We've got a customer for a stir fry cooking robot: a canteen operator that runs its own kitchens and pays for its own repairs. The cooks can't keep up at lunch, and tossing woks ruins their wrists. They want an induction-heated 360 mm drum that spins, tilts to load, tips the food out over a built-in sink and gets rinsed there. A batch is 5 kg. The drum should reach 35 rpm and a wall temperature of 250 °C, and go from fully raised to fully tipped in 10 seconds. It must stay put if the power fails, and must never heat while it stands still. No screws or crevices where food goes, please. Everything gets splashed, every day.

It stands in a bay 700 mm wide and 1,100 deep, hoses included, and has to stay under 1,650 high in every position so the cook can see over it. Keep it below 110 kg. Each bay has a 230 V single-phase 32 A socket (5,350 W is our limit), water at up to 4 bar on G1/2, and a 50 mm waste pipe. Their technician works alone: he must be able to swap the tilt drive on site without taking the head down.

We'd build about 300 a year and sell at around €6,500, so parts and labour should stay near €3,200. We're a stainless kitchen-equipment shop. There's money for one small mould, none for press tools, and we have no machine that can bore a big frame after it's welded.

The designer's answer:

**What 5 kg in a tilting drum asks for**

I take x from the cabinet's middle, y from the worktop's front edge and z from the ground. With the drum level, the batch's centre lies about 157 mm from the tilt axis, which gives at most 5 × 9.81 × 0.157 = 7.7 N·m. If all of it slid to the rim, 330 mm away, it would be 16 N·m. Lifting it up the wall takes at most 5 × 9.81 × 0.18 = 8.8 N·m of spin torque. These loads are small. Heat, water, access and welding errors decide more of the machine.

**Two posts instead of one**

A single column would leave the right side open. But the head's middle is 231 mm from the column's face, and head, drum and food come to an estimated 34 kg: 34 × 9.81 × 0.231 = 77 N·m on one pair of bearings, in the space the tilt drive needs. So a 118 mm column holds the drive, and a 30 mm upright carries the other end. With a 416 mm head and two 23 mm gaps, that makes 610 mm.

We can't bore the posts in line after welding. Each trunnion therefore runs in a PTFE-lined bush only 12 mm long. Its 0.09 mm of play allows about 0.4° of error, where a 40 mm bush would allow 0.13°.

**How high the pivot, how far the tip**

The chin's front corner is 317 mm from the pivot, so the pivot stands 400 mm above a 700 mm worktop. The drum goes from 60° above level to 33° below. At the low end the rim's lower edge is at y 401, and the sink's bowl ends at 417. Four degrees more would drip behind the bowl.

**A tilt that holds without a brake**

A planetary drive would need a brake that someone has to maintain. A 45:1 worm with a lead angle of about 4.7° locks itself while its friction stays above 0.08. The motor gives 0.108 N·m × 35 × 0.8 × 45 × 0.45 = 61 N·m, so I rate it at 60. With the whole batch at the rim, 44 N·m is left for an estimated 29 kg of head and drum, whose centre of mass may then lie 154 mm off the pivot. Spin motor behind and drum in front should keep it inside that, but their common centre is still to be worked out. Speed is 3,000 / 35 / 45 = 1.9 rpm, or 11.4°/s.

The bought gearbox rides on the trunnion, and its arm sits in a rubber bush on a pin 80 mm away, which takes 60 / 0.08 = 750 N. Nothing has to be lined up. Once the head's leads are unplugged and drawn out of the trunnion, and sensors and cam are off, it slides 51.4 mm, clears the trunnion and leaves through the column's side cover. The head stays in its bushes.

**Heat where the food lies**

At any cooking angle some of the food lies in the corner between floor and wall. A flat coil under the floor would miss it when the drum is level. A dished coil wraps that corner, on a former with a 4 mm insulating mat, which leaves 5 mm to the drum.

The heated patch is about 0.04 m² of 2 mm steel, or 0.6 kg. At 4.9 kW a stopped drum would gain about 17 °C per second there. So an inductive sensor counts six notches behind the floor, and each enables the generator for 0.6 s, without software. With 2.2 s the drum could be heated at 5 rpm, but a jam would add 37 °C instead of 10. At 0.6 s the heat is steady only from 60 / (6 × 0.6) = 17 rpm, so the controller asks for none below that. When it stops the drum, it cuts the heat before the spin.

An infrared limiter at 300 °C and a cut-out on the coil each open the contactor. So do two mushroom buttons, which stop both drives as well. One is on the column's back. The other is at the foot of the panel, because a flat key there is easily missed in a hurry, and ISO 13850 wants a stop button within the cook's easy reach.

**A drum with no holes**

Plain 304 hardly couples to the coil, and clad steel costs more. The drum is spun from 2 mm DC01 and enamelled, which suits 300 a year without a drawing tool. A solid hub is welded into its floor, ground smooth and enamelled over. One M8 bolt pulls it on to the spindle from behind with 14 kN, and the joint opens at about 14,000 × 0.0088 = 123 N·m. Drum and batch, an estimated 14 kg taken at the batch's middle, give 28.

Carrying the drum on rollers at its mouth would put most of the load on bearings that heat and splashes reach. The spindle carries it instead, on two 6205 bearings with centres 42 mm apart. With the same 14 kg the front one takes under 1 kN. Two sprung rollers steady the wall near the mouth; I count on no support from them. The spin motor gives 0.38 × 75 × 0.7 = 20 N·m at 40 rpm.

**Keeping water and current apart**

A partition at y 580 divides the cabinet. Sink and strainer are in front; generator, power supply and contactor are in a dry bay behind, which the outlet pipe crosses in one length. The breaker sits in a splash-proof box on the front side, reached through the door. The column has no vents, and its cover closes on foam.

The head turns only 93°, so leads can pass through the left trunnion without slip rings. Its sleeve has a 23 mm bore; five leads fill 38 % of it and twist over about 350 mm. A bulkhead, and a guard over the leads in front of it, keep the drum's heat from motor and most wiring.

**What our shop makes, and what it buys**

Cabinet, posts and head are 304, with a 430 door liner for the magnetic catch; they are laser-cut, folded or rolled, and welded. Most sheet is 1 to 1.5 mm, to keep the mass down; thicker stock goes where bearings, hinges, legs and posts load it. Louvres come from standard turret tools. Seats, trunnions, spindle and housing are turned, with the bores that must agree cut in one chucking. The one mould goes to the coil former, whose dish, winding rib, drain and sight tube would otherwise be many pieces. At about 360 × 300 × 120 mm it isn't small, so its price must be asked. Gearbox, motors, generator, sink, bearings and fans are bought.

**Building and repairing it**

The cabinet is welded first, then gets the rear bay's electrics, sink and waste. The column is bolted down, the breaker goes on the partition, and the head slides into its bush. The upright follows from the other side. Gearbox and motor go in through the column's cover, then boards, panel and drum. Cooks rinse the drum in place. To remove it, a technician takes off the back cover, the spin motor and one bolt.

**Check against the brief**

- Drum and batch: met for size, 360 mm inside; 5 kg to be tested in cooking.
- Spin: met, 40 rpm rated against 35.
- Raised to tipped: met by calculation, 93 / 11.4 = 8.2 s of 10.
- 250 °C at the wall: to be tested.
- Holding without power: the worm should lock; creep under vibration to be tested.
- No heat at standstill: missed for up to 0.6 s after a jam, in which the patch may gain 10 °C; then the timer cuts the heat. To be tested on every machine. A shorter timer with more notches would only lessen that, so the buyer must say if it will do.
- No screws or crevices at the food: met at the hub; stirrer and rim welds depend on grinding and enamel. Two M6 screw heads in the head's face, at the rim's edge, can catch spills and must go.
- Daily splashing: to be tested.
- Width: met, 616 of 700 mm over screw heads. Depth: met, about 960 of 1,100 mm from door handle to feed hose. Height: met, 1,472 of 1,650 mm at the worst angle.
- Mass: estimates run from 86 to 95 kg; to be weighed.
- Supply: not shown yet. With the generator's full 5,000 W it would be 5,000 + 350 / 0.88 = 5,398 W, which fits the socket but not the limit. So the generator's power limit is set to 4,900 W, which makes 5,298 W, or 23 A, by the ratings and the 24 V supply's usual efficiency. The 52 W left count only if the generator draws 4,900 W, rather than delivers it; its maker must confirm that, or the limit goes lower. The real draw is to be measured. Water and waste: met, G1/2 and 50 mm; 4 bar to be leak-tested.
- Tilt drive swapped with the head in place: missed until the head can be held safely. It stays in its bushes, but five leads have to be unplugged and threaded again, and the machine must be drawn out of its bay to reach the side cover. On plain feet, that takes castors or a trolley for one person. A prop can slip, and a failed drive can leave the head at any angle, so a brace of adjustable length must be bolted between head and upright first. It has to hold the drive's 60 N·m anywhere in the 93°; its anchor points, length and section are to be worked out. Then the swap is to be tested with one technician.
- Cost: not costed; parts and labour have to be priced against €3,200 before release. Enamelled steel, bought drives, a single mould and no press tools serve it.

Weak spots, open until settled:

- The chin comes down to 85 mm above the worktop, so a deep serving pan has to stand in the bowl. That is only 316 × 358 mm, so the buyer must name his pans; the pivot may have to rise.
- The front stop button sits in the panel's 3 mm acrylic, which a hard blow may crack, so it needs a steel plate behind it.
- The tilt reverses at 15 N·m over its running load. With the drum tipped, that is about 120 N at the head's lower lip, but 15 / 0.04 = 375 N under the chin's lowest corner, so tipping down works only while the key is held. The other hand may hold a pan there, and the worm would keep it trapped, so the chin needs a pressure-sensitive edge that stops the tilt and backs it off, at some cost to the 85 mm and with two more cores in the sensor lead. Until then, protection from trapping is missed. The chin's hatch leaves only 13 mm behind that corner, so the edge's place and reach are to be worked out, and its stopping distance tried.
- Of the 5 mm at the coil, an estimated 2 mm remains after heat, sag and tolerances; it must be measured hot, and the coil lowered if need be.
- The tilt's hard stop would take a set at full motor torque: 1,800 N, 8.7 mm from the root of the cam's 8.6 × 5 mm dog, gives about 250 MPa, and 304 yields near 210. The dog must be thicker.

Next, since the model below has neither chin edge nor head brace:

1. Draw and try both, and the changes above; they hold up the release.
2. On the first machine, hit the front stop button hard, time the heat after a jam, and measure the draw at the power limit; the release waits for that too.

design.py (build123d, millimetres) builds the pieces and their assembly, and ends with product, the parts list, where each made piece names the folder of its shop programs. Its other words: bodies: what moves as one, the first standing still; joins: how the copies of a body hold; joints: a tree, each at 0 in the pose drawn; holds_by: the pair that keeps a setting, or hand, or load; stops: copies that meet at the end of a range; couples: gears, screws, belts and cables; followers: pushed along until they touch; springs: their two ends; cables: drawn only; order: each copy with the way it comes from, and how far; show: about six seconds of the product at work; carries: the load of its use; yearly: how many are made in a year; spec: the ratings, loads, sizes and flows of such a product; drives: what moves each axis; tools: tool points with their payload; unit: two parts of one bought reducer or screw. Part 1 of 5:

FILE: design.py
"""Stir fry cooking robot: a 360 mm induction drum that spins and tilts over a sink, on a stainless cabinet."""

from functools import cache
from math import acos, atan2, cos, degrees, hypot, pi, radians, sin, sqrt, tan

from build123d import *


# Sheet gauges and usual holes
PANEL_T, SKIN_T, WALL_T, LAND_T, PLATE_T = 1, 1.2, 1.5, 2, 3
CORNER_GAP, PRESS = 0.2, 0.02
CLEAR = {2: 2.4, 3: 3.4, 4: 4.5, 5: 5.5, 6: 6.6, 8: 9}
TAP_DRILL, POINT = {2: 1.6, 3: 2.5, 4: 3.3, 5: 4.2, 6: 5, 8: 6.8}, tan(radians(20)) / 2  # a drill's point is POINT x d long
CLINCH_HOLE = 5.4  # for an M4 self-clinching nut
G_HALF, G_HALF_PITCH, UNION_SEAL, UNION_SQUEEZE = 20.96, 1.814, (11, 18.5, 2), 0.4  # ISO 228 G1/2, with its flat seal

# Cabinet: x from its middle, y from the worktop's front edge, z from the ground
WIDTH, DEPTH, TOP = 610, 900, 700
SKIRT, NOSE_R = 58, 12
BODY_HALF = WIDTH / 2 - SKIN_T
INNER_HALF = BODY_HALF - PANEL_T
BODY_FRONT, BODY_REAR, BODY_BOTTOM, BODY_TOP = 49, 858, 106, 697
BODY_Y, BODY_Z = (BODY_FRONT + BODY_REAR) / 2, (BODY_BOTTOM + BODY_TOP) / 2
STILE, FLOOR_Z, FLOOR_LIP = 25, 143, 19
FLOOR_HOLE = 51
PARTITION_Y, PARTITION_FLANGE, PARTITION_FLANGE_TOP = 580, 20, 660
RAIL_Z, RAIL_H, RAIL_FLANGE = 520, 40, 15
REAR_RAIL_BOTTOM = 630
REAR_SCREW_X, REAR_SCREW_PITCH = 290, 215
REAR_COVER_W, REAR_COVER_H, REAR_COVER_Z = 602, 530, 375
REAR_SCREWS = [(side * REAR_SCREW_X, BODY_Z + row * REAR_SCREW_PITCH) for side in (-1, 1) for row in (-1, 0, 1)]
LOUVRE, LOUVRE_PITCH, LOUVRE_COUNT = (80, 12, 6), (100, 26), (4, 4)
LOUVRE_FIELDS = [(-60, 235), (-60, 535)]  # air in below, out above
FASCIA = [(BODY_FRONT, 650), (22, 650), (-4, 555), (24, 539), (BODY_FRONT, 539)]
CHANNEL_W, CHANNEL_H, CHANNEL_L = 70, 30, 602
LEG_D, LEG_WALL, LEG_X, LEG_YS, FOOT_H = 50, 1.5, 253, (100, 807), 54
FOOT_SEAT = (47.4, 27)
CHANNEL_Z = FLOOR_Z - PANEL_T - CHANNEL_H
LEGS = [(side * LEG_X, y) for y in LEG_YS for side in (-1, 1)]

# Door
DOOR_W, DOOR_T, DOOR_FRONT, DOOR_BOTTOM, DOOR_TOP = 606, 29, 18, 107.5, 516
DOOR_H, DOOR_Z = DOOR_TOP - DOOR_BOTTOM, (DOOR_TOP + DOOR_BOTTOM) / 2
HINGE_X, HINGE_Y, HINGE_EAR_R, DOOR_SWING = 294, 28, 8, 220
HINGE_PIN_D, HINGE_SPIGOT_D, BUSH_D, BUSH_FLANGE = 6, 5, 8, 1.5
UPPER_HINGE_Z, HINGE_REACH = 518.3, 68
HINGE_SCREWS, NUT_PLATE_T, NUT_PLATE_L = [(238, 60), (278, 60)], 5, 50
HANDLE_X, HANDLE_Z, HANDLE_PITCH = -240, 311, 160
CATCH_X, CATCH_Z, CATCH_SLOT = -134, 511, (36, 8)

# Sink and waste
CENTRE_X = 44  # of the sink and of the head
SINK_Y, SINK_W, SINK_L, SINK_T, SINK_RIM = 238, 370, 418, 0.8, 6
WELL_W, WELL_L, WELL_R, WELL_DEPTH = 340, 392, 25, 2
BOWL_W, BOWL_L, BOWL_R, BOWL_DEPTH, BOWL_FILLET = 316, 358, 95, 172, 35
STRAINER_D, STRAINER_CUP_D, STRAINER_DROP = 112, 88, 113
WASTE_D, WASTE_WALL, WASTE_FALL, OUTLET_FALL, WASTE_X, WASTE_END = 50, 2, 5, 1, 248, 890
ELBOW_R, ELBOW_SOCKET = 37, 25
FALL_REACH = ELBOW_R * tan(radians(45 - WASTE_FALL / 2))
FALL_Z = TOP - BOWL_DEPTH - STRAINER_DROP - FALL_REACH
WASTE_Z, WASTE_RUN = FALL_Z - (WASTE_X - CENTRE_X) * tan(radians(WASTE_FALL)), (WASTE_X - CENTRE_X) / cos(radians(WASTE_FALL))
CROSS_PIPE_L, OUTLET_PIPE_L, WASTE_HOLE = WASTE_RUN - FALL_REACH - ELBOW_R, WASTE_END - SINK_Y - ELBOW_R, 53
PARTITION_WASTE_Z, REAR_WASTE_Z = [WASTE_Z - (y - SINK_Y) * tan(radians(OUTLET_FALL)) for y in (PARTITION_Y, BODY_REAR)]

# Column and upright: y from their own middles, z from the worktop
POST_H, POST_RAKE, POST_R = 450, 7.3, 11
BACK_SEAM = 420  # up the back: the band ends here, and a flat strip is butt welded on
RAKE = tan(radians(POST_RAKE))
COLUMN_W, COLUMN_FOOT, COLUMN_Y = 118, 298, 511
UPRIGHT_W, UPRIGHT_FOOT = 30, 248
COLUMN_X, UPRIGHT_X = COLUMN_W - WIDTH / 2, WIDTH / 2 - UPRIGHT_W  # the faces toward the head
COLUMN_MID, UPRIGHT_MID = COLUMN_X - COLUMN_W / 2, UPRIGHT_X + UPRIGHT_W / 2
PIVOT_Y, PIVOT_H = 537, 400
FRAME_INSET, COVER_INSET, LAND_INSET = 14, 15, 22
GASKET_T = 2  # foam under the column's cover, squeezed by a quarter
COVER_SCREWS = [(side * (COLUMN_FOOT / 2 - z * RAKE - LAND_INSET), z) for z in (76, 376) for side in (-1, 1)]
BOLT_YS, BOLT_XS, BOLT_SLOT = (480, 622), (COLUMN_MID - 38, COLUMN_MID + 36, UPRIGHT_MID), (13, CLEAR[8])  # the slots take up the head's width
POST_BOLTS = [(x, y) for x in BOLT_XS for y in BOLT_YS]
DUCT, DUCT_D = (COLUMN_MID, BOLT_YS[1]), 44  # cable way into the rear bay
LEADS = {"supply": 6, "generator": 4, "contactor": 4, "driver": 4, "column earth": 4.2, "head earth": 4.2, "spin motor": 8.5, "coil out": 6.5, "coil back": 6.5, "sensors": 5}  # diameters
DUCT_WAYS = {"supply": (12, -8), "generator": (14, 2), "contactor": (5, 1), "driver": (-3, 1), "column earth": (6, 12), "head earth": (-4, 14), "spin motor": (0, -13), "coil out": (-13, 6), "coil back": (-12, -5)}
STOP_BUTTON_S, STOP_BUTTON_D = 310, 22  # up the column's back
ROUND_COVER_D = 75
WATER_H, WATER_D, WATER_BORE, WATER_THREAD, WATER_END, WATER_STICKOUT = 52, 22, 14, 11, 14, 16
WATER_S, WATER_HOLE = WATER_H / cos(radians(POST_RAKE)) + WALL_T / 2 * RAKE, WATER_D + 0.6
WATER_L = 2 * round(UPRIGHT_FOOT / 2 - WATER_H * RAKE + WATER_STICKOUT)
GUN_H, GUN_Y, GUN_LEAN, GUN_NECK, GUN_NECK_L, GUN_GRIP = 436, 447, 4, 18, 1, 106
UNION_AF, UNION_L, FERRULE_D = 23, 14, 14
FORK_W, FORK_REACH, FORK_MOUTH, FORK_THROAT, FORK_PLAY, RING_D, RING_Z = 28, 20, 20, 12, 0.8, 35, -4  # only the hose passes the throat
HOSE_D, HOSE_BORE, HOSE_END, HOSE_GRIP = 11, 7, 30, 12
UNION_FLOOR = WATER_THREAD - 1 + UNION_SEAL[2] - UNION_SQUEEZE
GUN_HOSE = [(290, 432, 1075), (289, 405, 1037), (287, 360, 998), (286, 294, 971), (280, 226, 956), (232, 137, 925), (187, 85, 865), (185, 79, 782), (227, 130, 719), (271, 218, 712), (289, 330, 745)]
FEED_HOSE = [(280, 800, 750), (268, 875, 728), (260, 918, 695), (250, 936, 630)]
FEED_END = (248, 936, 560)  # G1/2 nut for the kitchen's supply

# Control panel: x across, y up the column's front, z out of it, from its middle
PANEL_W, PANEL_H, PANEL_S, OVERLAY_T, PANEL_WINDOW = 110, 368, 233, 3, (96, 346)
KEY_D, KEY_PROUD, KEY_PITCH, STOP_AT, START_KEY = 15, 1, 20.5, (-20, -151), (20, -151)
KEYS = [(-19, 110), (19, 110), *[((k - 1.5) * KEY_PITCH, y) for y in (85, 60.5) for k in range(4)], START_KEY]
KEY_THREAD, KEY_FACE, KEY_TRAVEL, STOP_ROOM = (12, 10), 9, 1, 24  # each key is a sealed push button; the stop button reaches through the board, and has leads of its own
KNOBS, KNOB_D, KNOB_H, KNOB_LIFT = [(13.5, 26), (13.5, -51)], 38, 14.5, 0.5
KNOB_BORE, KNOB_BORE_DEPTH, KNOB_SCREW_Z, KNOB_FLAT, ENCODER_BUSH = 6, 11, 5.5, 1.5, 7
LAMPS, LAMP_D = [(-36, 34.5 - 17.5 * k) for k in range(10)], 3
DISPLAY, DISPLAY_Y = (64, 24), 140
TICK_ANGLES, TICK_R, TICK_L, TICK_W = range(0, 181, 36), 23, 4, 0.3
BOARD_T, BOARD_R, BOARD_HOLE, PANEL_BOARD, PANEL_BOARD_GAP, PANEL_SOCKET = 1.6, 2, 3.2, (90, 338), 12, (20, -162)

# Tilt bearings and drive: x forward, y up, z outward from the drive plate, about the pivot
TILT_SEAL, BUSH_BORE, TILT_BUSH_D, TILT_BUSH_L, TILT_BUSH_FLANGE = (35, 45, 7), 35, 39, 12, (47, 2)  # DIN 3760 seal and ISO 3547 flanged bush
TILT_SHAFT_D = BUSH_BORE - 0.04  # slides through bush and gearbox
SEAT_D, SEAT_L, SEAT_PILOT, SEAT_PCD = 74, UPRIGHT_W - 2 * WALL_T, 50, 62
DRIVE_SEAT_L, IDLE_BUSH_Z, BUSH_RECESS = TILT_BUSH_L - TILT_BUSH_FLANGE[1], 8, TILT_BUSH_FLANGE[0] + 1
SEAT_SCREWS = [(SEAT_PCD / 2 * cos(radians(a)), SEAT_PCD / 2 * sin(radians(a))) for a in (90, 210, 330)]
DRIVE_PLATE, DRIVE_PLATE_T = [(102, PLATE_T - PIVOT_H), (102, 46), (-56, 46), (-56, PLATE_T - PIVOT_H)], 8
DRIVE_WINDOWS, COLUMN_EARTH = [((17, -305), (96, 70)), ((52, -150), (60, 150))], (-40, -105)
TILT_UP, TILT_DOWN, OVERRUN = -13, 80, 3  # from 60 deg above level to 33 below, with the rim over the bowl, and on to the hard stops
# Worm gearbox: it rides on the trunnion, and its arm on a pin of the drive plate
WORM_RATIO, WORM_CENTRES, WORM_D, WORM_NECK_D, WORM_TUBE_D, WORM_TOP, WHEEL_FACE = 45, 50, 21, 17, 38, 36, 12
GEARBOX_R, GEARBOX_T, GEARBOX_HUB_D, GEARBOX_HUB_L, GEARBOX_PCD, GEARBOX_TAP = 46, 34, 45, 40, 70, 10.5
GEARBOX_TAPS = [(GEARBOX_PCD / 2 * cos(radians(22.5 + a)), GEARBOX_PCD / 2 * sin(radians(22.5 + a))) for a in range(0, 360, 45)]
GEARBOX_HUB_Z = TILT_BUSH_L + 0.1
WORM_Z = GEARBOX_HUB_Z + GEARBOX_HUB_L / 2
GEARBOX_FACE = WORM_Z + GEARBOX_T / 2
TORQUE_ARM, TORQUE_ANGLE, TORQUE_BUSH, TORQUE_BUSH_Z, TORQUE_PIN_L = 80, 248, (12, 22, 12), 3, 24
TORQUE_PIN = (TORQUE_ARM * cos(radians(TORQUE_ANGLE)), TORQUE_ARM * sin(radians(TORQUE_ANGLE)))
MOTOR_FACE, MOTOR_FLANGE, MOTOR_FLANGE_T, MOTOR_PILOT, MOTOR_HOLE_PITCH, MOTOR_TAP = -58, 60, 8, (35, 3), 49.5, 10
MOTOR_SCREWS = [(i * MOTOR_HOLE_PITCH / 2, k * MOTOR_HOLE_PITCH / 2) for i in (-1, 1) for k in (-1, 1)]
MOTOR_L, MOTOR_SHAFT_D, MOTOR_SHAFT_L, MOTOR_FLAT, MOTOR_FLAT_FROM = 153, 10, 30, 4, 14
# The cam's dog swings between two screws in the gearbox's face, and its lobe lies opposite
STOP_ANGLES, STOP_HEAD_D, DOG_R = (202.5, 337.5), 13, 40
STOP_SCREWS = [(GEARBOX_PCD / 2 * cos(radians(a)), GEARBOX_PCD / 2 * sin(radians(a))) for a in STOP_ANGLES]
DOG_W = GEARBOX_PCD * sin(radians((STOP_ANGLES[1] - STOP_ANGLES[0] + TILT_UP - TILT_DOWN) / 2 - OVERRUN)) - STOP_HEAD_D
CAM_Z, CAM_T, CAM_ANGLE = GEARBOX_HUB_Z + GEARBOX_HUB_L, 5, 180 + (sum(STOP_ANGLES) + TILT_UP + TILT_DOWN) / 2
CAM_R, CAM_LIFT, CAM_FLANK = 25, 3, 40  # each flank leaves the base circle CAM_FLANK from the lobe's middle
SHIM = (35, 45, 0.6)  # DIN 988, picked from 0.1 to 1.2 so that the circlip just seats
CIRCLIP_Z, CIRCLIP_T, CIRCLIP_GROOVE = CAM_Z + CAM_T + SHIM[2] + 0.05, 1.5, 33  # DIN 471 35
TILT_KEY, TILT_KEY_Z, TILT_KEY_DEPTH, KEYWAY_TO = (10, 6, 40), 37, 3.7, 19.9  # DIN 6885-3; it slides in from the trunnion's end
SENSOR_Z, SENSOR_PLATE_T, SENSOR_PLATE_D, SENSOR_PLATE_BORE = 58.5, 4, 90, 50
SENSOR_D, SENSOR_T, SENSOR_EAR, SENSOR_EAR_ANGLE = 56, 5.5, 34, 60
ROTOR_D, ROTOR_GRIP = 41, 3  # the sensor's rotor reaches over the trunnion's end, and its lug lies in the keyseat
SENSOR_SCREWS = [(side * SENSOR_EAR * cos(radians(SENSOR_EAR_ANGLE)), side * SENSOR_EAR * sin(radians(SENSOR_EAR_ANGLE))) for side in (-1, 1)]
PILLAR_D, PILLAR_TAP, PILLAR_STUD_OUT, TOMMY_D = 12, (6, 13), 8.7, 4.5  # a bar through the cross hole tightens the pillar
PILLARS = [(56 * cos(radians(a)), 56 * sin(radians(a))) for a in (222, 275)]
CLAMP_POST, CLAMP_REACH, CLAMP_T = (8, -100), 18, 1.5  # holds the leads to the head
BUNDLE, BUNDLE_D, GLAND_BUNDLE_D = {"spin motor": 65, "coil out": 170, "coil back": 247, "head earth": 301, "sensors": 344}, 17, 21  # where each lead lies round the bundle
SWITCH, SWITCH_R, SWITCH_PITCH, PLUNGER, PLUNGER_TIP, PLUNGER_PRESS = (20, 10, 6.4), 29, 9.5, 3.5, 1.4, 1.5
SWITCH_LEAD = CAM_FLANK - degrees(acos((CAM_R + PLUNGER_TIP) / (SWITCH_R - PLUNGER + PLUNGER_PRESS + PLUNGER_TIP)))
CONTROL_BOARD, CONTROL_BOARD_AT, CONTROL_HOLE_PITCH, STANDOFF_L, STANDOFF_D = (130, 100), (17, -305), (120, 90), 16, 4.2
CONTROL_HOLES = [(i * CONTROL_HOLE_PITCH[0] / 2, k * CONTROL_HOLE_PITCH[1] / 2) for i in (-1, 1) for k in (-1, 1)]
CONTROL_SOCKETS = {"supply": (-57, -15), "contactor": (-58, 6), "driver": (-58, 26), "up": (-48, 43), "stop": (-37, 43), "generator": (-24.5, 43), "head": (-5.5, 43), "angle": (12, 43), "down": (24, 43), "motor": (43, 42), "panel": (44, -42)}
STANDOFFS = [(CONTROL_BOARD_AT[0] + x, CONTROL_BOARD_AT[1] + y) for x, y in CONTROL_HOLES]

# Head: x along the pivot, y across the drum (up), z along the drum toward its mouth, about the pivot
ELEVATION, AXIS_Y = 47, 35
HEAD_R, FACE_Z, BACK_Z = 208, 267, -305
KINK_Y, CHEEK, CHEEK_R, CHIN_HALF, LIP_Y, CHIN_Y = -82, (183, -137), 150, 150, -180, -242
CHIN_FRONT, CHIN_REAR, HEEL_Y = 205, -26, -84
SLOPE = degrees(atan2(HEEL_Y - CHIN_Y, CHIN_REAR - BACK_Z))
SLOPE_L = hypot(HEEL_Y - CHIN_Y, CHIN_REAR - BACK_Z)
HEAD_INNER, MOUTH_HOLE = HEAD_R - SKIN_T, 372
MOUTH_RING_R, MOUTH_RING = MOUTH_HOLE / 2 + SKIN_T, (255, 285)  # stands up under the drum's rim, and sheds what runs down the face
HATCH, HATCH_Z, HATCH_GAP, HATCH_LAND = (272, 208), 88, 1.5, 16
HATCH_SCREWS = [(side * 89, 96) for side in (-1, 1)]
FAN, FAN_T, FAN_PITCH, FAN_S, FAN_HOLE, GUARD_WIRE = 120, 25, 105, 70, 116, 1.6
FAN_SCREWS = [(i * FAN_PITCH / 2, k * FAN_PITCH / 2) for i in (-1, 1) for k in (-1, 1)]
BACK_LAND = 20
BACK_SCREWS = [*[((HEAD_R - 11) * cos(radians(a)), AXIS_Y + (HEAD_R - 11) * sin(radians(a))) for a in (10, 63, 117, 170)], (-140, HEEL_Y + 11), (140, HEEL_Y + 11)]
BACK_COVER, VENT_COUNT, VENT_Y = (HEAD_INNER - 0.5, AXIS_Y - HEEL_Y - 2), (3, 7), 60  # louvres that open toward the chin
DRAIN_AT, WEEP_D, WEEP_S = (-85, -25), 6, SLOPE_L - 12  # in the rear slope
HEAD_GAP = UPRIGHT_X - CENTRE_X - HEAD_R
TRUNNION_D, TRUNNION_SPIGOT_D, TRUNNION_SPIGOT_L, TRUNNION_BORE, WASHER_T = 42, 34, 7, 25, 1
SLEEVE_T, SLEEVE_OUT, SLEEVE_FLARE = 1, 1.5, 0.7  # lines the drive trunnion, and is flared into the chamfers at both its ends
CRADLE_T, BEAM_Z, BEAM_HALF, BEAM_FLANGE, ARM_HALF, ARM_END = 4, -151, 82, 25, 35, 35
BEAM_SPAN = sqrt(HEAD_INNER**2 - BEAM_HALF**2)  # the beam's upper flange runs out to the shell, and is welded to it against twist
BEAM_REAR = BEAM_Z - CRADLE_T
BULKHEAD_Z, BULKHEAD_DROP, BULKHEAD_FLANGE, BLANKET_T = -82, 110, 15, 15  # the drum's heat stays in front of the one and inside the other
LEAD_X, LEAD_HOLE, HEAD_GLAND_D = -174, 28, 32  # the leads' way through bulkhead and beam
LEAD_GUARD, LEAD_GUARD_W = [(-157, BULKHEAD_Z + PANEL_T), (-157, -45), (-174, -4), (-190, 19), (CRADLE_T - HEAD_INNER, 19)], 50
BEARING_6205, SPIN_SEAL = (25, 52, 15, 33.6), (32, 47, 7)
JOURNAL_D, SHAFT_D = BEARING_6205[0] + PRESS / 2, BEARING_6205[0] - PRESS  # ground to k5 under a bearing, free of it elsewhere
HOUSING_D, HOUSING_FLANGE_D, HOUSING_FLANGE_T, HOUSING_L, HOUSING_PCD, BEARING_SPAN = 66, 118, 10, 69, 104, 60
HOUSING_BORE_L = BEARING_SPAN + 0.4  # the outer rings have end play, so that housing and bracket always clamp the beam
HOUSING_SCREWS = [(HOUSING_PCD / 2 * cos(radians(a)), HOUSING_PCD / 2 * sin(radians(a))) for a in range(0, 360, 90)]
BRACKET_L, BRACKET_BORE, BRACKET_SPIGOT = 25, 44, 3  # its spigot centres the motor in the housing's bore, and shuts the bearings in
GEARHEAD, GEARHEAD_L, GEARHEAD_PITCH, GEARHEAD_PILOT, GEAR_SHAFT_D, GEAR_SHAFT_L, SPIN_KEY = 90, 72, 73.5, 40, 15, 30, (5, 5, 22)
GEARHEAD_SCREWS = [(i * GEARHEAD_PITCH / 2, k * GEARHEAD_PITCH / 2) for i in (-1, 1) for k in (-1, 1)]
MOTOR_Z = BEAM_REAR - BRACKET_L
STRIP_AT, STRIP, STRIP_PITCH, HEAD_EARTH = (-112, -42), (66, 20, 16), 56, (-130, 30)
STRIP_SCREWS = [(STRIP_AT[0] + side * STRIP_PITCH / 2, STRIP_AT[1]) for side in (-1, 1)]
SPINDLE_TAIL, SPINDLE_SLOT_L, COLLAR_D, COLLAR_L, COLLAR_SCREW = 22, 20, 40, 15, 9
# The hub plugs the drum's floor. A bolt through the spindle draws it on to the flange from behind, and the motor's shaft shuts that bolt in
HUB_D, HUB_L, HUB_PILOT, HUB_PLAY, HUB_TAP, DOWEL, DOWEL_AT, DOWEL_HOLE = 64, 16, (20, 12), 0.04, (8, 15), (8, 14), (24, 0), (8.2, 7)
DRAW_BOLT, DRAW_WASHER, DRAW_SEAT = (8, 70), (8.7, 13.5, 2), 12.5
HUB_PLATE_D, HUB_PLATE_T, PLUG_WELD_D, NOTCHES, NOTCH = 156, 6, 24, 6, (14, 36)  # the turn sensor counts the notches in the plate's rim

# Drum and coil: about the drum's axis, z as in the head
DRUM_R, DRUM_T, DRUM_FLOOR, DRUM_TOP, DRUM_CORNER, LIP_R = 180, 2, -53, 297, 100, 4
RIM_R, RIM_SHOULDER, RIM_BOTTOM = 205, 281, 272.5
RIM_HOLE_R = DRUM_R + DRUM_T + LIP_R
DRUM_BACK = DRUM_FLOOR - DRUM_T
CORNER_R, CORNER_Z, FOOD_Z = DRUM_R - DRUM_CORNER, DRUM_FLOOR + DRUM_CORNER, 132  # the corner's centre, and the batch's middle with the drum level
HUB_FACE_D, HUB_FACE_T = 78, 3  # the plain disc in the drum's floor
STIRRER, STIRRER_T, STIRRER_BAR, STIRRER_Z, STIRRER_ANGLE = (80, 145), 6, 16, 60, 260
STIRRER_TAIL, STIRRER_TAIL_ANGLE = 20, 65  # runs on round the corner, for small portions
# Each roller is a ball bearing on a rocker, and one spring draws both against the drum; given for the right one
ROCKER_X, ROCKER_R = 133, 206
ROCKER_T, ROCKER_BUSH, ROLLER, ROLLER_WASHER = 4, (12, 14, 12, 20, 1), (12, 32, 10, 18.4), (13, 24, 2.5)
ROLLER_PIN_L, ROLLER_PIN_HEAD, ROLLER_PIN_FLAT, ROLLER_TAP = 12.2, (17, 6, 14), 4.5, (6, 10.5)
ROCKER_PIVOT, ROCKER_Z = (ROCKER_X, -sqrt(ROCKER_R**2 - ROCKER_X**2)), FACE_Z - SKIN_T - ROCKER_BUSH[2] + ROCKER_BUSH[4] - 0.1
ROLLER_R, ROLLER_ANGLE, ROLLER_ARM, HEEL_R, HEEL_ANGLE, HEEL_ARM = DRUM_R + DRUM_T + ROLLER[1] / 2 - 2 * PRESS, 30, 16, 196, 50, 12  # either arm stops on the mouth ring
ROLLER_AT, HEEL_AT = [(r * sin(radians(a)), -r * cos(radians(a))) for r, a in ((ROLLER_R, ROLLER_ANGLE), (HEEL_R, HEEL_ANGLE))]
SPRING_AT, SPRING_HOLE, SPRING_D, SPRING_WIRE = (118, -202), 5, 12, 1.6
# The coil wraps the corner where the food lies. Layers are given by their height over the drum, places by their angle round the corner from the floor
LINER_GAP, FORMER_GAP, COIL_GAP, COIL_TOP = 5, 9, 12, 22
COIL, COIL_SHIFT, COIL_ANGLE, COIL_EYE, EYE_Z, COIL_TURNS = (270, 170), 29, 50, (130, 28), -5, 10  # turns in each of two layers
FORMER_T, FORMER_HALF, FORMER_DROP, FORMER_FRONT, FORMER_WAIST, FORMER_REAR = COIL_GAP - FORMER_GAP, 180, BULKHEAD_DROP, 220, 40, (135, BULKHEAD_Z + 2)
COIL_BRACKET_TAB, SHELF_EDGE = 25, [(123, BULKHEAD_Z + PANEL_T), (163, 20)]  # the brackets close the head beside the former, from bulkhead to face
FORMER_SCREWS = [(side * 171, z) for side in (-1, 1) for z in (60, 190)]
SIGHT_AT, SIGHT_END, SIGHT_D, SIGHT_BORE, SIGHT_TAP = (58, 52), 228, 17, 11, 14  # the limiter looks through this tube at the wall over the coil, where it gets hottest
FERRITE, FERRITE_SPOTS, CUT_OUT, CUT_OUT_SPOT, BEDDED = (15, 5, 60), [(turn, angle) for turn in (-25, -9, 9, 25) for angle in (40, 90)], (16, 8), (-33, 62), 1
DRAIN_D, DRAIN_BORE, DRAIN_END, DRAIN_GRIP, DRAIN_HOSE, DRAIN_BOW = 8, 5, 208, 14, (11, 7.5), [(-42, -233, -9), (-76, -238, -24)]
PYROMETER_D, PYROMETER_THREAD, PYROMETER_L, PYROMETER_AT = 12, 12, 16, (0, 150)  # the control sensor looks at the top of the heated corner, where nothing drips
PURGE_D, PURGE_Z = 4, PYROMETER_THREAD + 2  # over the limiter's lens: drips run out of the sight tube, and the fan's air blows in
TURN_SENSOR_L, TURN_SENSOR_AT, TURN_SENSOR_Z = 45, (0, 72), DRUM_BACK - HUB_PLATE_T - 2

# Rear bay: x and z on the partition's back
GENERATOR, GENERATOR_AT, GENERATOR_PITCH = (240, 300, 130), (-100, 317), (200, 260)
GENERATOR_SCREWS = [(i * GENERATOR_PITCH[0] / 2, k * GENERATOR_PITCH[1] / 2) for i in (-1, 1) for k in (-1, 1)]
SUPPLY, SUPPLY_AT, SUPPLY_PITCH = (115, 215, 30), (130, 440), (50, 150)
SUPPLY_SCREWS = [(i * SUPPLY_PITCH[0] / 2, k * SUPPLY_PITCH[1] / 2) for i in (-1, 1) for k in (-1, 1)]
DIN_L, DIN_AT, DIN_PITCH = 200, (-90, 570), 180
EARTH_AT, GLAND_AT, GLAND_D, CORD_D, BAY_FAN_AT = (60, 260), (60, 730), 25, 14, (185, 700)
TERMINALS_X, DRIVER_X, CONTACTOR_X, SUPPLY_FUSE_X, FAN_FUSE_X, PLUG_AT = -148, -110, -65, -32, -14, (0, 860, 31)
MAINS_CORE = 5  # 6 mm2
BREAKER, BREAKER_AT, BREAKER_SCREWS, BREAKER_WAYS, BREAKER_HOLE = (76, 150, 90), (-258, 430), [(0, -60), (0, 60)], [(0, 25), (0, -25)], 20  # on the partition's front, reached through the door

# Turned pieces: corners round the half section as (diameter, z, chamfer)
LEG_L, LEG_BORE = CHANNEL_Z - FOOT_H, LEG_D - 2 * LEG_WALL
LEG = [(FOOT_SEAT[0], 0, 0.3), (LEG_D, 0), (LEG_D, LEG_L), (LEG_BORE, LEG_L), (LEG_BORE, FOOT_SEAT[1] + 1), (FOOT_SEAT[0], FOOT_SEAT[1])]
HINGE_PIN = [(0, -PLATE_T), (HINGE_SPIGOT_D, -PLATE_T, 0.3), (HINGE_SPIGOT_D, 0), (HINGE_PIN_D - 0.1, 0), (HINGE_PIN_D - 0.1, 12, 0.8), (0, 12)]
WATER_PIPE = [(WATER_BORE, 0), (G_HALF, 0, 1.3), (G_HALF, WATER_END), (WATER_D, WATER_END), (WATER_D, WATER_L - WATER_END), (G_HALF, WATER_L - WATER_END), (G_HALF, WATER_L, 1.3), (WATER_BORE, WATER_L)]
KNOB = [(KNOB_BORE, 0, 0.3), (KNOB_D, 0, 0.4), (KNOB_D, KNOB_H, 1.5), (0, KNOB_H), (0, KNOB_BORE_DEPTH + POINT * KNOB_BORE), (KNOB_BORE, KNOB_BORE_DEPTH)]
SEAT = [(TILT_SEAL[1], -1.4, 0.5), (SEAT_PILOT, -1.4, 0.3), (SEAT_PILOT, 0), (SEAT_D, 0, 0.5), (SEAT_D, SEAT_L, 0.5), (BUSH_RECESS, SEAT_L, 0.5), (BUSH_RECESS, IDLE_BUSH_Z + DRIVE_SEAT_L), (TILT_BUSH_D, IDLE_BUSH_Z + DRIVE_SEAT_L, 0.5),
        (TILT_BUSH_D, IDLE_BUSH_Z), (TILT_SEAL[1], IDLE_BUSH_Z)]
DRIVE_SEAT = [(TILT_SEAL[1], 0.2 - DRIVE_PLATE_T, 0.5), (SEAT_PILOT, 0.2 - DRIVE_PLATE_T, 0.5), (SEAT_PILOT, 0), (SEAT_D, 0, 0.5), (SEAT_D, DRIVE_SEAT_L, 0.5), (TILT_BUSH_D, DRIVE_SEAT_L, 0.5), (TILT_BUSH_D, 0), (TILT_SEAL[1], 0)]
TRUNNION_SHOULDER = HEAD_GAP - WASHER_T - 0.3
TRUNNION_ROOT = [(TRUNNION_BORE, -TRUNNION_SPIGOT_L, 1), (TRUNNION_SPIGOT_D, -TRUNNION_SPIGOT_L, 0.8), (TRUNNION_SPIGOT_D, 0), (TRUNNION_D, 0), (TRUNNION_D, TRUNNION_SHOULDER, 0.5), (TILT_SHAFT_D, TRUNNION_SHOULDER)]
IDLE_SEAT_Z, DRIVE_SEAT_Z = HEAD_GAP + WALL_T, HEAD_GAP + WALL_T + DRIVE_PLATE_T
IDLE_END = IDLE_SEAT_Z + SEAT_L - 3
IDLE_TRUNNION = [*TRUNNION_ROOT, (TILT_SHAFT_D, IDLE_END, 1.5), (TRUNNION_BORE, IDLE_END, 0.5)]
TRUNNION_END = DRIVE_SEAT_Z + SENSOR_Z + SENSOR_PLATE_T  # so short that the gearbox comes off it inside the column
DRIVE_TRUNNION = [*TRUNNION_ROOT, (TILT_SHAFT_D, TRUNNION_END, 0.8), (TRUNNION_BORE, TRUNNION_END, 0.8)]
PILLAR = [(0, 0), (PILLAR_D, 0, 0.3), (PILLAR_D, SENSOR_Z, 0.3), (0, SENSOR_Z)]
HOUSING = [(BEARING_6205[1], 0, 0.5), (HOUSING_FLANGE_D, 0, 0.5), (HOUSING_FLANGE_D, HOUSING_FLANGE_T, 0.5), (HOUSING_D, HOUSING_FLANGE_T), (HOUSING_D, HOUSING_L, 1), (SPIN_SEAL[1], HOUSING_L, 0.5), (SPIN_SEAL[1], HOUSING_BORE_L), (BEARING_6205[1], HOUSING_BORE_L)]
SPACER_L = BEARING_SPAN - BRACKET_SPIGOT - 2 * BEARING_6205[2]
SPACER, INNER_SPACER = [[(bore, 0, 0.3), (d, 0, 0.5), (d, SPACER_L, 0.5), (bore, SPACER_L, 0.3)] for bore, d in ((46, BEARING_6205[1] - 0.2), (BEARING_6205[0] + 0.2, 32))]
BRACKET_END = BRACKET_L + CRADLE_T + BRACKET_SPIGOT - 0.05
BRACKET = [(GEARHEAD_PILOT, 0, 0.5), (HOUSING_FLANGE_D, 0, 0.5), (HOUSING_FLANGE_D, BRACKET_L, 0.5), (BEARING_6205[1] - PRESS, BRACKET_L), (BEARING_6205[1] - PRESS, BRACKET_END, 0.4), (BRACKET_BORE, BRACKET_END, 0.3), (BRACKET_BORE, 4), (GEARHEAD_PILOT, 4)]
FLANGE = (HOUSING_L + 3, DRUM_BACK - HUB_L - BEAM_Z)  # it also slings drips off the seal
PILOT_FLOOR = FLANGE[1] - HUB_PILOT[1] - 1
SPINDLE = [(GEAR_SHAFT_D, -SPINDLE_TAIL, 0.5), (SHAFT_D, -SPINDLE_TAIL, 0.8), (SHAFT_D, BRACKET_SPIGOT - 1), (JOURNAL_D, BRACKET_SPIGOT), (JOURNAL_D, BEARING_SPAN), (SPIN_SEAL[0], BEARING_SPAN, 0.5), (SPIN_SEAL[0], FLANGE[0]), (HUB_D, FLANGE[0], 0.5), (HUB_D, FLANGE[1], 0.5),
           (HUB_PILOT[0], FLANGE[1], 1), (HUB_PILOT[0], PILOT_FLOOR), (CLEAR[8], PILOT_FLOOR), (CLEAR[8], DRAW_SEAT), (GEAR_SHAFT_D, DRAW_SEAT)]
COLLAR = [(BEARING_6205[0], 0, 0.5), (33, 0), (33, 1), (COLLAR_D, 1, 0.5), (COLLAR_D, COLLAR_L, 0.5), (BEARING_6205[0], COLLAR_L, 0.5)]
PILOT_END, PILOT_D = -HUB_L - HUB_PILOT[1], HUB_PILOT[0] - HUB_PLAY
HUB = [(0, PILOT_END), (PILOT_D, PILOT_END, 1), (PILOT_D, -HUB_L), (HUB_D, -HUB_L, 0.5), (HUB_D, 0), (HUB_FACE_D, 0), (HUB_FACE_D, HUB_FACE_T, HUB_FACE_T - DRUM_T), (0, HUB_FACE_T)]
ROLLER_PIN = [(0, -ROLLER_PIN_HEAD[1]), (ROLLER_PIN_HEAD[0], -ROLLER_PIN_HEAD[1], 0.5), (ROLLER_PIN_HEAD[0], 0), (ROLLER[0] - 0.04, 0), (ROLLER[0] - 0.04, ROLLER_PIN_L, 0.4), (0, ROLLER_PIN_L)]

# Where the groups of pieces stand
FLIP = Rot(180, 0, 0)
BOTTOM_UP, TOP_DOWN = (Align.CENTER, Align.CENTER, Align.MIN), (Align.CENTER, Align.CENTER, Align.MAX)
COLUMN, UPRIGHT = Pos(COLUMN_X, COLUMN_Y, TOP), Pos(UPRIGHT_X, PIVOT_Y, TOP)
COLUMN_FRONT, COLUMN_BACK, UPRIGHT_FRONT, UPRIGHT_BACK = [Pos(middle, 0) * Rot(0, 0, turn) * Pos(0, -foot / 2) * Rot(90 - POST_RAKE, 0, 0)
                                                          for middle, foot in ((-COLUMN_W / 2, COLUMN_FOOT), (UPRIGHT_W / 2, UPRIGHT_FOOT)) for turn in (0, 180)]
PANEL, STOP_BUTTON = COLUMN * COLUMN_FRONT * Pos(0, PANEL_S), COLUMN * COLUMN_BACK * Pos(0, STOP_BUTTON_S)
FRONT_STOP = PANEL * Pos(*STOP_AT, OVERLAY_T)
DRIVE = Location(Plane((COLUMN_X - WALL_T - DRIVE_PLATE_T, PIVOT_Y, TOP + PIVOT_H), (0, -1, 0), (-1, 0, 0)))
IDLE = Location(Plane((UPRIGHT_X + WALL_T, PIVOT_Y, TOP + PIVOT_H), (0, 1, 0), (1, 0, 0)))
KEYED = DRIVE * Rot(0, 0, CAM_ANGLE)
WORM_AXIS = DRIVE * Location(Plane((WORM_CENTRES, 0, WORM_Z), (0, 0, 1), (0, 1, 0)))
SWITCH_SEATS = [Rot(0, 0, angle - 90) * Pos(0, SWITCH_R, SENSOR_Z - SWITCH[2] / 2) for angle in (CAM_ANGLE - TILT_UP + SWITCH_LEAD, CAM_ANGLE - TILT_DOWN - SWITCH_LEAD)]
SWITCH_SCREWS = [tuple((seat * Pos(side * SWITCH_PITCH / 2, SWITCH[1] - 3)).position)[:2] for seat in SWITCH_SEATS for side in (-1, 1)]
HEAD = Pos(CENTRE_X, PIVOT_Y, TOP + PIVOT_H) * Rot(90 - ELEVATION, 0, 0)
DRUM = HEAD * Pos(0, AXIS_Y)
HATCH_FACE = Pos(0, CHIN_Y, HATCH_Z) * Rot(90, 0, 0)
SLOPE_FACE = Pos(0, CHIN_Y, CHIN_REAR) * Rot(90 + SLOPE, 0, 0)
FAN_FACE = SLOPE_FACE * Pos(0, -FAN_S)
COIL_FACE = Pos(0, -CORNER_R, CORNER_Z) * Rot(180 - COIL_ANGLE, 0, 0) * Pos(0, COIL_SHIFT)
*FERRITE_SEATS, CUT_OUT_SEAT = [Rot(0, 0, turn) * Pos(0, -CORNER_R, CORNER_Z) * Rot(90 - angle, 0, 0) * Pos(0, BEDDED - DRUM_CORNER - DRUM_T - COIL_TOP) for turn, angle in (*FERRITE_SPOTS, CUT_OUT_SPOT)]
SIGHT = Pos(SIGHT_AT[0], -SIGHT_END, SIGHT_AT[1]) * Rot(-90, 0, 0)
BAY = Location(Plane((0, PARTITION_Y + PANEL_T, 0), (1, 0, 0), (0, -1, 0)))
GUN = Pos(UPRIGHT_MID, GUN_Y, TOP + GUN_H) * Rot(-GUN_LEAN, 0, 0)
GUN_BARREL = Pos(0, 0, GUN_GRIP) * Rot(-110, 0, 0)
CROSS_PIPE = Pos(CENTRE_X, SINK_Y, FALL_Z) * Rot(0, 90 + WASTE_FALL, 0)
OUTLET = CROSS_PIPE * Pos(0, 0, WASTE_RUN) * Rot(0, 180, 0) * Rot(0, 0, 90 + OUTLET_FALL)
OUTLET_PIPE = OUTLET * Pos(ELBOW_R, 0) * Rot(0, 90, 0)
BAY_FAN = Pos(*BAY_FAN_AT, FLOOR_Z - PANEL_T) * FLIP
WATER = Pos(UPRIGHT_MID, PIVOT_Y - WATER_L / 2, TOP + WATER_H) * Rot(-90, 0, 0)


# Sketches and stock shapes that many pieces share

def rounded_path(points, closed=False):
    """Edges through (x, y) corners; a third number rounds that corner."""
    spots, edges = [Vector(p[0], p[1]) for p in points], []
    ends = []
    for k, (point, spot) in enumerate(zip(points, spots)):
        if len(point) < 3 or not point[2]:
            ends.append((spot, spot))
            continue
        back, on = (spots[k - 1] - spot).normalized(), (spots[(k + 1) % len(spots)] - spot).normalized()
        half = acos(back.dot(on)) / 2
        first, last = spot + back * (point[2] / tan(half)), spot + on * (point[2] / tan(half))
        edges.append(Edge.make_three_point_arc(first, spot + (back + on).normalized() * (point[2] / sin(half) - point[2]), last))
        ends.append((first, last))
    pairs = zip(ends, ends[1:] + ends[:1] * closed)
    return edges + [Edge.make_line(a[1], b[0]) for a, b in pairs if (a[1] - b[0]).length > 1e-6]


def facing_up(edges):
    face = Face(Wire(edges))
    return face if face.normal_at().Z > 0 else -face

def outline(points):
    """A face within (x, y) or (x, y, radius) corners."""
    return facing_up(rounded_path(points, closed=True))


def sheet_side(path, t, depth):
    """The corners of a folded sheet's section, at a depth to the left of its path."""
    spots = [Vector(p[0], p[1]) for p in path]
    ways = [(b - a).normalized() for a, b in zip(spots, spots[1:])]
    corners = []
    for point, spot, before, after in zip(path, spots, ways[:1] + ways, ways + ways[-1:]):
        mitre = (before + after) / (1 + before.dot(after))
        turn, inside = before.cross(after).Z, point[2] if len(point) > 2 else t
        radius = 0 if abs(turn) < 1e-9 else inside + (t - depth if turn > 0 else depth)
        corners.append((spot.X - depth * mitre.Y, spot.Y + depth * mitre.X, radius))
    return corners


def folded(path, t):
    """Section of sheet that lies left of a path; its bends have an inside radius of t, or of a corner's third number."""
    return outline(sheet_side(path, t, 0) + sheet_side(path, t, t)[::-1])


def channel(w, h, t):
    return folded([(-w / 2, h), (-w / 2, 0), (w / 2, 0), (w / 2, h)], t)


def chamfered(profile):
    """A turned profile as plain (diameter, z) corners."""
    spots, corners = [Vector(p[0] / 2, p[1]) for p in profile], []
    for k, (point, spot) in enumerate(zip(profile, spots)):
        cuts = [spot + (spots[(k + way) % len(spots)] - spot).normalized() * point[2] for way in (-1, 1)] if len(point) > 2 else [spot]
        corners += [(2 * cut.X, cut.Y) for cut in cuts]
    return corners


def half_section(profile):
    return Plane.XZ * outline([(d / 2, z) for d, z in chamfered(profile)])


def core_depth(d, depth):
    """How deep the tap drill's point goes under a blind thread."""
    return depth + 4 * (d - TAP_DRILL[d]) + POINT * TAP_DRILL[d]


@cache
def tapped_hole(d, depth):
    """A blind thread that runs down from z = 0."""
    core, point = TAP_DRILL[d], core_depth(d, depth)
    with BuildPart() as hole:
        revolve(half_section([(0, 0), (d, 0), (d, -depth), (core, -depth), (core, POINT * core - point), (0, -point)]), Axis.Z)
    return hole.part


def taper(foot, inset=0, sill=0):
    """The side of the column or the upright, inset from its outline."""
    half = foot / 2 - inset / cos(radians(POST_RAKE))
    top, corner = POST_H - inset, max(POST_R - inset, 3)
    return outline([(sill * RAKE - half, sill), (half - sill * RAKE, sill), (half - top * RAKE, top, corner), (top * RAKE - half, top, corner)])


def band(foot):
    """Section of the strip that wraps the column's or the upright's front and top."""
    low, high, seam = foot / 2 - CORNER_GAP * RAKE, foot / 2 - POST_H * RAKE, BACK_SEAM * cos(radians(POST_RAKE))
    return folded([(foot / 2 - seam * RAKE, seam), (high, POST_H, POST_R - WALL_T), (-high, POST_H, POST_R - WALL_T), (-low, CORNER_GAP)], WALL_T)


def head_line(depth):
    """Edges round the head's section from one side of the chin to the other, at a depth under its skin."""
    side = sheet_side([(CHIN_HALF, CHIN_Y), (CHIN_HALF, LIP_Y), (*CHEEK, CHEEK_R), (HEAD_R, KINK_Y), (HEAD_R, AXIS_Y)], SKIN_T, depth)
    r = HEAD_R - depth
    return [*rounded_path(side), Edge.make_three_point_arc((r, AXIS_Y), (0, AXIS_Y + r), (-r, AXIS_Y)), *rounded_path([(-x, y, bend) for x, y, bend in side])]


def head_room():
    half = CHIN_HALF - SKIN_T
    return facing_up([*head_line(SKIN_T), Edge.make_line((-half, CHIN_Y), (half, CHIN_Y))])


def head_back(inset):
    """The head's rear opening, inset from the inside of its shell."""
    r, heel = HEAD_INNER - inset, HEEL_Y + 1.5 + inset
    return facing_up([*rounded_path([(-r, AXIS_Y), (-r, heel, 4), (r, heel, 4), (r, AXIS_Y)]), Edge.make_three_point_arc((r, AXIS_Y), (0, AXIS_Y + r), (-r, AXIS_Y))])


def round_drum(gap, end):
    """The room within a gap of the drum's lower half, from its floor to the height end."""
    r, back = DRUM_R + DRUM_T + gap, DRUM_BACK - gap
    with BuildPart() as room:
        revolve(Plane.XZ * outline([(0, back), (r, back, DRUM_CORNER + DRUM_T + gap), (r, end), (0, end)]), -Axis.Z, 180)
    return room.part


def saddle(inner, outer, drop):
    """A layer under the drum's corner and wall, up to a level that lies drop below its axis."""
    with BuildPart() as layer:
        add(round_drum(outer, FORMER_FRONT))
        add(round_drum(inner, FORMER_FRONT), mode=Mode.SUBTRACT)
        split(bisect_by=Plane.XZ.offset(drop))
    return layer.part


def in_bundle(lead, across):
    """Where a lead lies in a bundle of that diameter."""
    r = (across - LEADS[lead]) / 2
    return r * cos(radians(BUNDLE[lead])), r * sin(radians(BUNDLE[lead]))


# Cabinet

def make_worktop():
    bend, relief = 2 * SKIN_T, SKIN_T
    top = folded([(DEPTH, -SKIRT), (DEPTH, 0), (0, 0, NOSE_R - SKIN_T), (0, -SKIRT)], SKIN_T)
    with BuildPart() as worktop:
        extrude(Plane.YZ * top, BODY_HALF - CORNER_GAP, both=True)
        with Locations((-WIDTH / 2, NOSE_R, 0), (WIDTH / 2, NOSE_R, 0)):
            Box(2 * bend + relief, DEPTH - NOSE_R - bend, 2 * bend, align=(Align.CENTER, Align.MIN, Align.CENTER), mode=Mode.SUBTRACT)
        skirts = Pos(0, NOSE_R + relief) * Rot(-90, 0, 0) * channel(WIDTH, SKIRT, SKIN_T)
        extrude(skirts, DEPTH - NOSE_R - bend - 2 * relief)
        with BuildSketch(Plane.YZ.offset(BODY_HALF), Plane.YZ.offset(-WIDTH / 2)):
            add(outline([(0, -SKIRT), (DEPTH, -SKIRT), (DEPTH, 0), (0, 0, NOSE_R)]))
            Rectangle(3 * DEPTH, 2 * bend, mode=Mode.SUBTRACT)
        extrude(amount=SKIN_T)
        with BuildSketch():
            with Locations((CENTRE_X, SINK_Y)):
                RectangleRounded(WELL_W + 6, WELL_L + 6, WELL_R + 3)
            with Locations(POST_BOLTS):
                SlotOverall(*BOLT_SLOT)
            with Locations(DUCT):
                Circle(DUCT_D / 2)
        extrude(amount=-SKIN_T, mode=Mode.SUBTRACT)
    return worktop.part


def make_side_panel():
    """Web in the plane z = 0, length along x; turned over, it serves both sides."""
    length = BODY_REAR - BODY_FRONT
    with BuildPart() as panel:
        extrude(Plane.XZ * channel(length, STILE, PANEL_T), (BODY_TOP - BODY_BOTTOM) / 2, both=True)
        with BuildSketch(Plane.YZ.offset(length / 2)):
            with Locations((0, BODY_HALF - REAR_SCREW_X)), GridLocations(REAR_SCREW_PITCH, 0, 3, 1):
                Circle(CLINCH_HOLE / 2)
        extrude(amount=-PANEL_T, mode=Mode.SUBTRACT)
    return panel.part


def make_floor():
    front, rear, drop, relief = BODY_FRONT + PANEL_T, BODY_REAR - PANEL_T, BODY_BOTTOM - FLOOR_Z, 2.5 * PANEL_T
    with BuildPart() as floor:
        extrude(Plane.YZ * folded([(rear, drop), (rear, 0), (front, 0), (front, drop), (front + FLOOR_LIP, drop)], PANEL_T), INNER_HALF - relief, both=True)
        extrude(Pos(0, BODY_Y) * Rot(-90, 0, 0) * channel(2 * INNER_HALF, -drop, PANEL_T), (rear - front) / 2 - relief, both=True)
        with BuildSketch():
            with Locations((CENTRE_X, SINK_Y)):
                Circle(FLOOR_HOLE / 2)
            with Locations(GLAND_AT):
                Circle(GLAND_D / 2 + 0.25)
            with Locations(HINGE_SCREWS):
                Circle(CLEAR[5] / 2)
            with Locations(BAY_FAN_AT):
                Circle(FAN_HOLE / 2)
                with Locations(FAN_SCREWS):
                    Circle(CLEAR[4] / 2)
        extrude(amount=drop, mode=Mode.SUBTRACT)
    return floor.part


def make_leg_channel():
    with BuildPart() as beam:
        extrude(Plane.YZ * channel(CHANNEL_W, CHANNEL_H, LAND_T), CHANNEL_L / 2, both=True)
        with GridLocations(2 * LEG_X, 0, 2, 1):
            Hole(CLEAR[5] / 2)  # vents the leg
    return beam.part


def make_stiffener():
    with BuildPart() as beam:
        extrude(Plane.YZ * channel(CHANNEL_W, CHANNEL_H, WALL_T), CHANNEL_L / 2, both=True)
        with BuildSketch():
            with Locations([(x, 0) for x in BOLT_XS]):
                SlotOverall(*BOLT_SLOT)
        extrude(amount=WALL_T, mode=Mode.SUBTRACT)
        with Locations((DUCT[0], 0)):
            Hole(DUCT_D / 2)
    return beam.part


def tube(d, wall, length):
    with BuildPart() as stock:
        with BuildSketch():
            Circle(d / 2)
            Circle(d / 2 - wall, mode=Mode.SUBTRACT)
        extrude(amount=length)
    return stock.part


def make_leg():
    return turned(LEG)


def make_partition():
    """Its back lies in z = 0, and y is the height above the ground."""
    web = INNER_HALF - 2.5 * PANEL_T
    with BuildPart() as wall:
        extrude(Pos(0, FLOOR_Z, PANEL_T) * Rot(-90, 0, 0) * channel(2 * INNER_HALF, PARTITION_FLANGE, PANEL_T), PARTITION_FLANGE_TOP - FLOOR_Z)
        with BuildSketch():
            with Locations((0, PARTITION_FLANGE_TOP)):
                Rectangle(2 * web, TOP - SKIN_T - PARTITION_FLANGE_TOP, align=(Align.CENTER, Align.MIN))
        extrude(amount=PANEL_T)
        with Locations((WASTE_X, PARTITION_WASTE_Z)):
            Hole(WASTE_HOLE / 2)
        with Locations(GENERATOR_AT), Locations(GENERATOR_SCREWS):
            Hole(CLEAR[5] / 2)
        with Locations(SUPPLY_AT), Locations(SUPPLY_SCREWS):
            Hole(CLEAR[4] / 2)
        with Locations(DIN_AT), GridLocations(DIN_PITCH, 0, 2, 1):
            Hole(CLINCH_HOLE / 2)
        with Locations(EARTH_AT):
            Hole(5 / 2)
        with Locations(BREAKER_AT):
            with Locations(BREAKER_SCREWS):
                Hole(CLEAR[4] / 2)
            with Locations(BREAKER_WAYS):
                Hole(BREAKER_HOLE / 2)
    return wall.part


def make_front_rail():
    with BuildPart() as rail:
        extrude(Plane.YZ * channel(RAIL_H, RAIL_FLANGE, PANEL_T), CHANNEL_L / 2, both=True)
        with BuildSketch():
            with Locations((CATCH_X, RAIL_Z - CATCH_Z)):
                Rectangle(*CATCH_SLOT)
        extrude(amount=PANEL_T, mode=Mode.SUBTRACT)
    return rail.part


def make_rear_rail():
    with BuildPart() as rail:
        extrude(Plane.YZ * channel(TOP - SKIN_T - REAR_RAIL_BOTTOM, RAIL_FLANGE, PANEL_T), CHANNEL_L / 2, both=True)
    return rail.part


def make_fascia():
    with BuildPart() as fascia:
        extrude(Plane.YZ * folded(FASCIA, PANEL_T), BODY_HALF - CORNER_GAP, both=True)
    return fascia.part


def make_fascia_end():
    with BuildPart() as end:
        extrude(outline(sheet_side(FASCIA, PANEL_T, PANEL_T)), PANEL_T)
    return end.part


def louvre_hood(lift):
    """The space under a louvre that opens toward -y, raised by lift."""
    length, width, height = LOUVRE
    foot = [(-length / 2, -width / 2, lift), (length / 2, -width / 2, lift), (length / 2, width / 2, lift), (-length / 2, width / 2, lift)]
    ridge = [(height - length / 2, -width / 2, lift + height), (length / 2 - height, -width / 2, lift + height)]
    sides = [foot, [foot[0], foot[1], ridge[1], ridge[0]], [foot[1], foot[2], ridge[1]], [foot[2], foot[3], ridge[0], ridge[1]], [foot[3], foot[0], ridge[0]]]
    return Solid(Shell([Face(Wire.make_polygon(side)) for side in sides])).fix()


def make_rear_cover():
    """Seen from behind: x runs to the machine's left, y is the height above the ground."""
    with BuildPart() as cover:
        with BuildSketch():
            with Locations((0, REAR_COVER_Z)):
                Rectangle(REAR_COVER_W, REAR_COVER_H)
            with Locations(REAR_SCREWS):
                Circle(CLEAR[4] / 2, mode=Mode.SUBTRACT)
            with Locations((-WASTE_X, REAR_WASTE_Z)):
                SlotCenterPoint((-WASTE_HOLE, 0), (0, 0), WASTE_HOLE, mode=Mode.SUBTRACT)  # slides off the plumbed-in pipe
        extrude(amount=PANEL_T)
        with Locations([(-x, z) for x, z in LOUVRE_FIELDS]), GridLocations(*LOUVRE_PITCH, *LOUVRE_COUNT):
            add(louvre_hood(PANEL_T))
            add(louvre_hood(0), mode=Mode.SUBTRACT)
    return cover.part


def make_cover_filler():
    """Closes the rear cover's slot beside the pipe, and stays on the cabinet."""
    with BuildPart() as filler:
        with BuildSketch():
            with Locations((WASTE_X - REAR_COVER_W / 2, 0)):
                Rectangle(REAR_COVER_W / 2 - WASTE_X - WASTE_HOLE / 4, WASTE_HOLE - 1, align=(Align.MIN, Align.CENTER))
            Circle(WASTE_HOLE / 2, mode=Mode.SUBTRACT)
        extrude(amount=PANEL_T)
    return filler.part


def make_door_pan():
    """Its outer face lies in z = 0 and y points down."""
    relief = 2.5 * PANEL_T
    with BuildPart() as pan:
        extrude(Plane.XZ * channel(DOOR_W, DOOR_T, PANEL_T), DOOR_H / 2 - relief, both=True)
        extrude(Plane.YZ * channel(DOOR_H, DOOR_T, PANEL_T), DOOR_W / 2 - relief, both=True)
        with BuildSketch(Plane.XY.offset(2 * PANEL_T)):
            with GridLocations(DOOR_W - PANEL_T, 0, 2, 1):
                Rectangle(PANEL_T, DOOR_H - 2 * (PANEL_T + CORNER_GAP))
            with GridLocations(0, DOOR_H - PANEL_T, 1, 2):
                Rectangle(DOOR_W, PANEL_T)
        extrude(amount=DOOR_T - 2 * PANEL_T)
        with Locations(Pos(HINGE_X, 0, HINGE_Y - DOOR_FRONT) * Rot(90, 0, 0)):
            Cylinder(BUSH_D / 2, 2 * DOOR_H, mode=Mode.SUBTRACT)
        with Locations((HANDLE_X, DOOR_Z - HANDLE_Z)), GridLocations(0, HANDLE_PITCH, 1, 2):
            Hole(CLEAR[4] / 2)
    return pan.part


def make_door_liner():
    with BuildPart() as liner:
        Box(DOOR_W - 2 * PANEL_T, DOOR_H - 2 * PANEL_T, PANEL_T, align=BOTTOM_UP)
    return liner.part


def hinge_plate(back):
    """An ear round the pin at the origin, on a strip that ends at the given corners."""
    ear, stile = HINGE_EAR_R, BODY_FRONT - HINGE_Y
    with BuildPart() as plate:
        with BuildSketch():
            add(outline([(-HINGE_REACH, stile - 5), (-2.5 * ear, stile - 5, 6), (-ear, -ear, ear - 1), (ear, -ear, ear - 1), *back]))
            Circle(HINGE_SPIGOT_D / 2 + 0.1, mode=Mode.SUBTRACT)
        extrude(amount=PLATE_T)
    return plate.part


def make_upper_hinge():
    stile, edge = BODY_FRONT - HINGE_Y, BODY_HALF - STILE - HINGE_X - 0.5
    return hinge_plate([(HINGE_EAR_R, stile), (edge, stile), (edge, stile + PANEL_T), (-HINGE_REACH, stile + PANEL_T)])


def make_lower_hinge():
    back = BODY_FRONT + PANEL_T + FLOOR_LIP - HINGE_Y
    with BuildPart() as plate:
        add(hinge_plate([(HINGE_EAR_R, back, 3), (-HINGE_REACH, back, 3)]))
        with Locations([(x - HINGE_X, y - HINGE_Y) for x, y in HINGE_SCREWS]):
            Hole(CLEAR[5] / 2)
    return plate.part


def make_nut_plate():
    """Lies in the floor's front lip, and leads the door's weight into the side."""
    left, front, leg = HINGE_X - HINGE_REACH, BODY_FRONT + 2 * PANEL_T + CORNER_GAP, FLOOR_LIP - PANEL_T
    right = INNER_HALF - PANEL_T
    with BuildPart() as plate:
        extrude(outline([(left, front), (right, front), (right, front + NUT_PLATE_L), (right - leg, front + NUT_PLATE_L), (right - leg, front + leg, 5), (left, front + leg)]), NUT_PLATE_T)
        with Locations(HINGE_SCREWS):
            Hole(5 / 2)
    return plate.part


def turned(profile):
    with BuildPart() as piece:
        revolve(half_section(profile), Axis.Z)
    return piece.part


def make_hinge_pin():
    return turned(HINGE_PIN)


def make_cross_pipe():
    return tube(WASTE_D, WASTE_WALL, CROSS_PIPE_L)


def make_outlet_pipe():
    return tube(WASTE_D, WASTE_WALL, OUTLET_PIPE_L)


# Column and upright

def make_column_band():
    with BuildPart() as wrap:
        extrude(Plane.YZ * band(COLUMN_FOOT), -COLUMN_W)
        with BuildSketch(COLUMN_FRONT * Pos(0, PANEL_S)):
            RectangleRounded(*PANEL_WINDOW, 3)
        extrude(amount=-WALL_T, mode=Mode.SUBTRACT)
    return wrap.part


def back_strip(width):
    """Its outer face lies in z = 0, and y runs up the back from the worktop."""
    return outline([(-width / 2, CORNER_GAP), (width / 2, CORNER_GAP), (width / 2, BACK_SEAM), (-width / 2, BACK_SEAM)])


def make_column_back():
    with BuildPart() as back:
        with BuildSketch():
            add(back_strip(COLUMN_W))
            with Locations((0, STOP_BUTTON_S)):
                Circle(STOP_BUTTON_D / 2 + 0.2, mode=Mode.SUBTRACT)
        extrude(amount=-WALL_T)
    return back.part
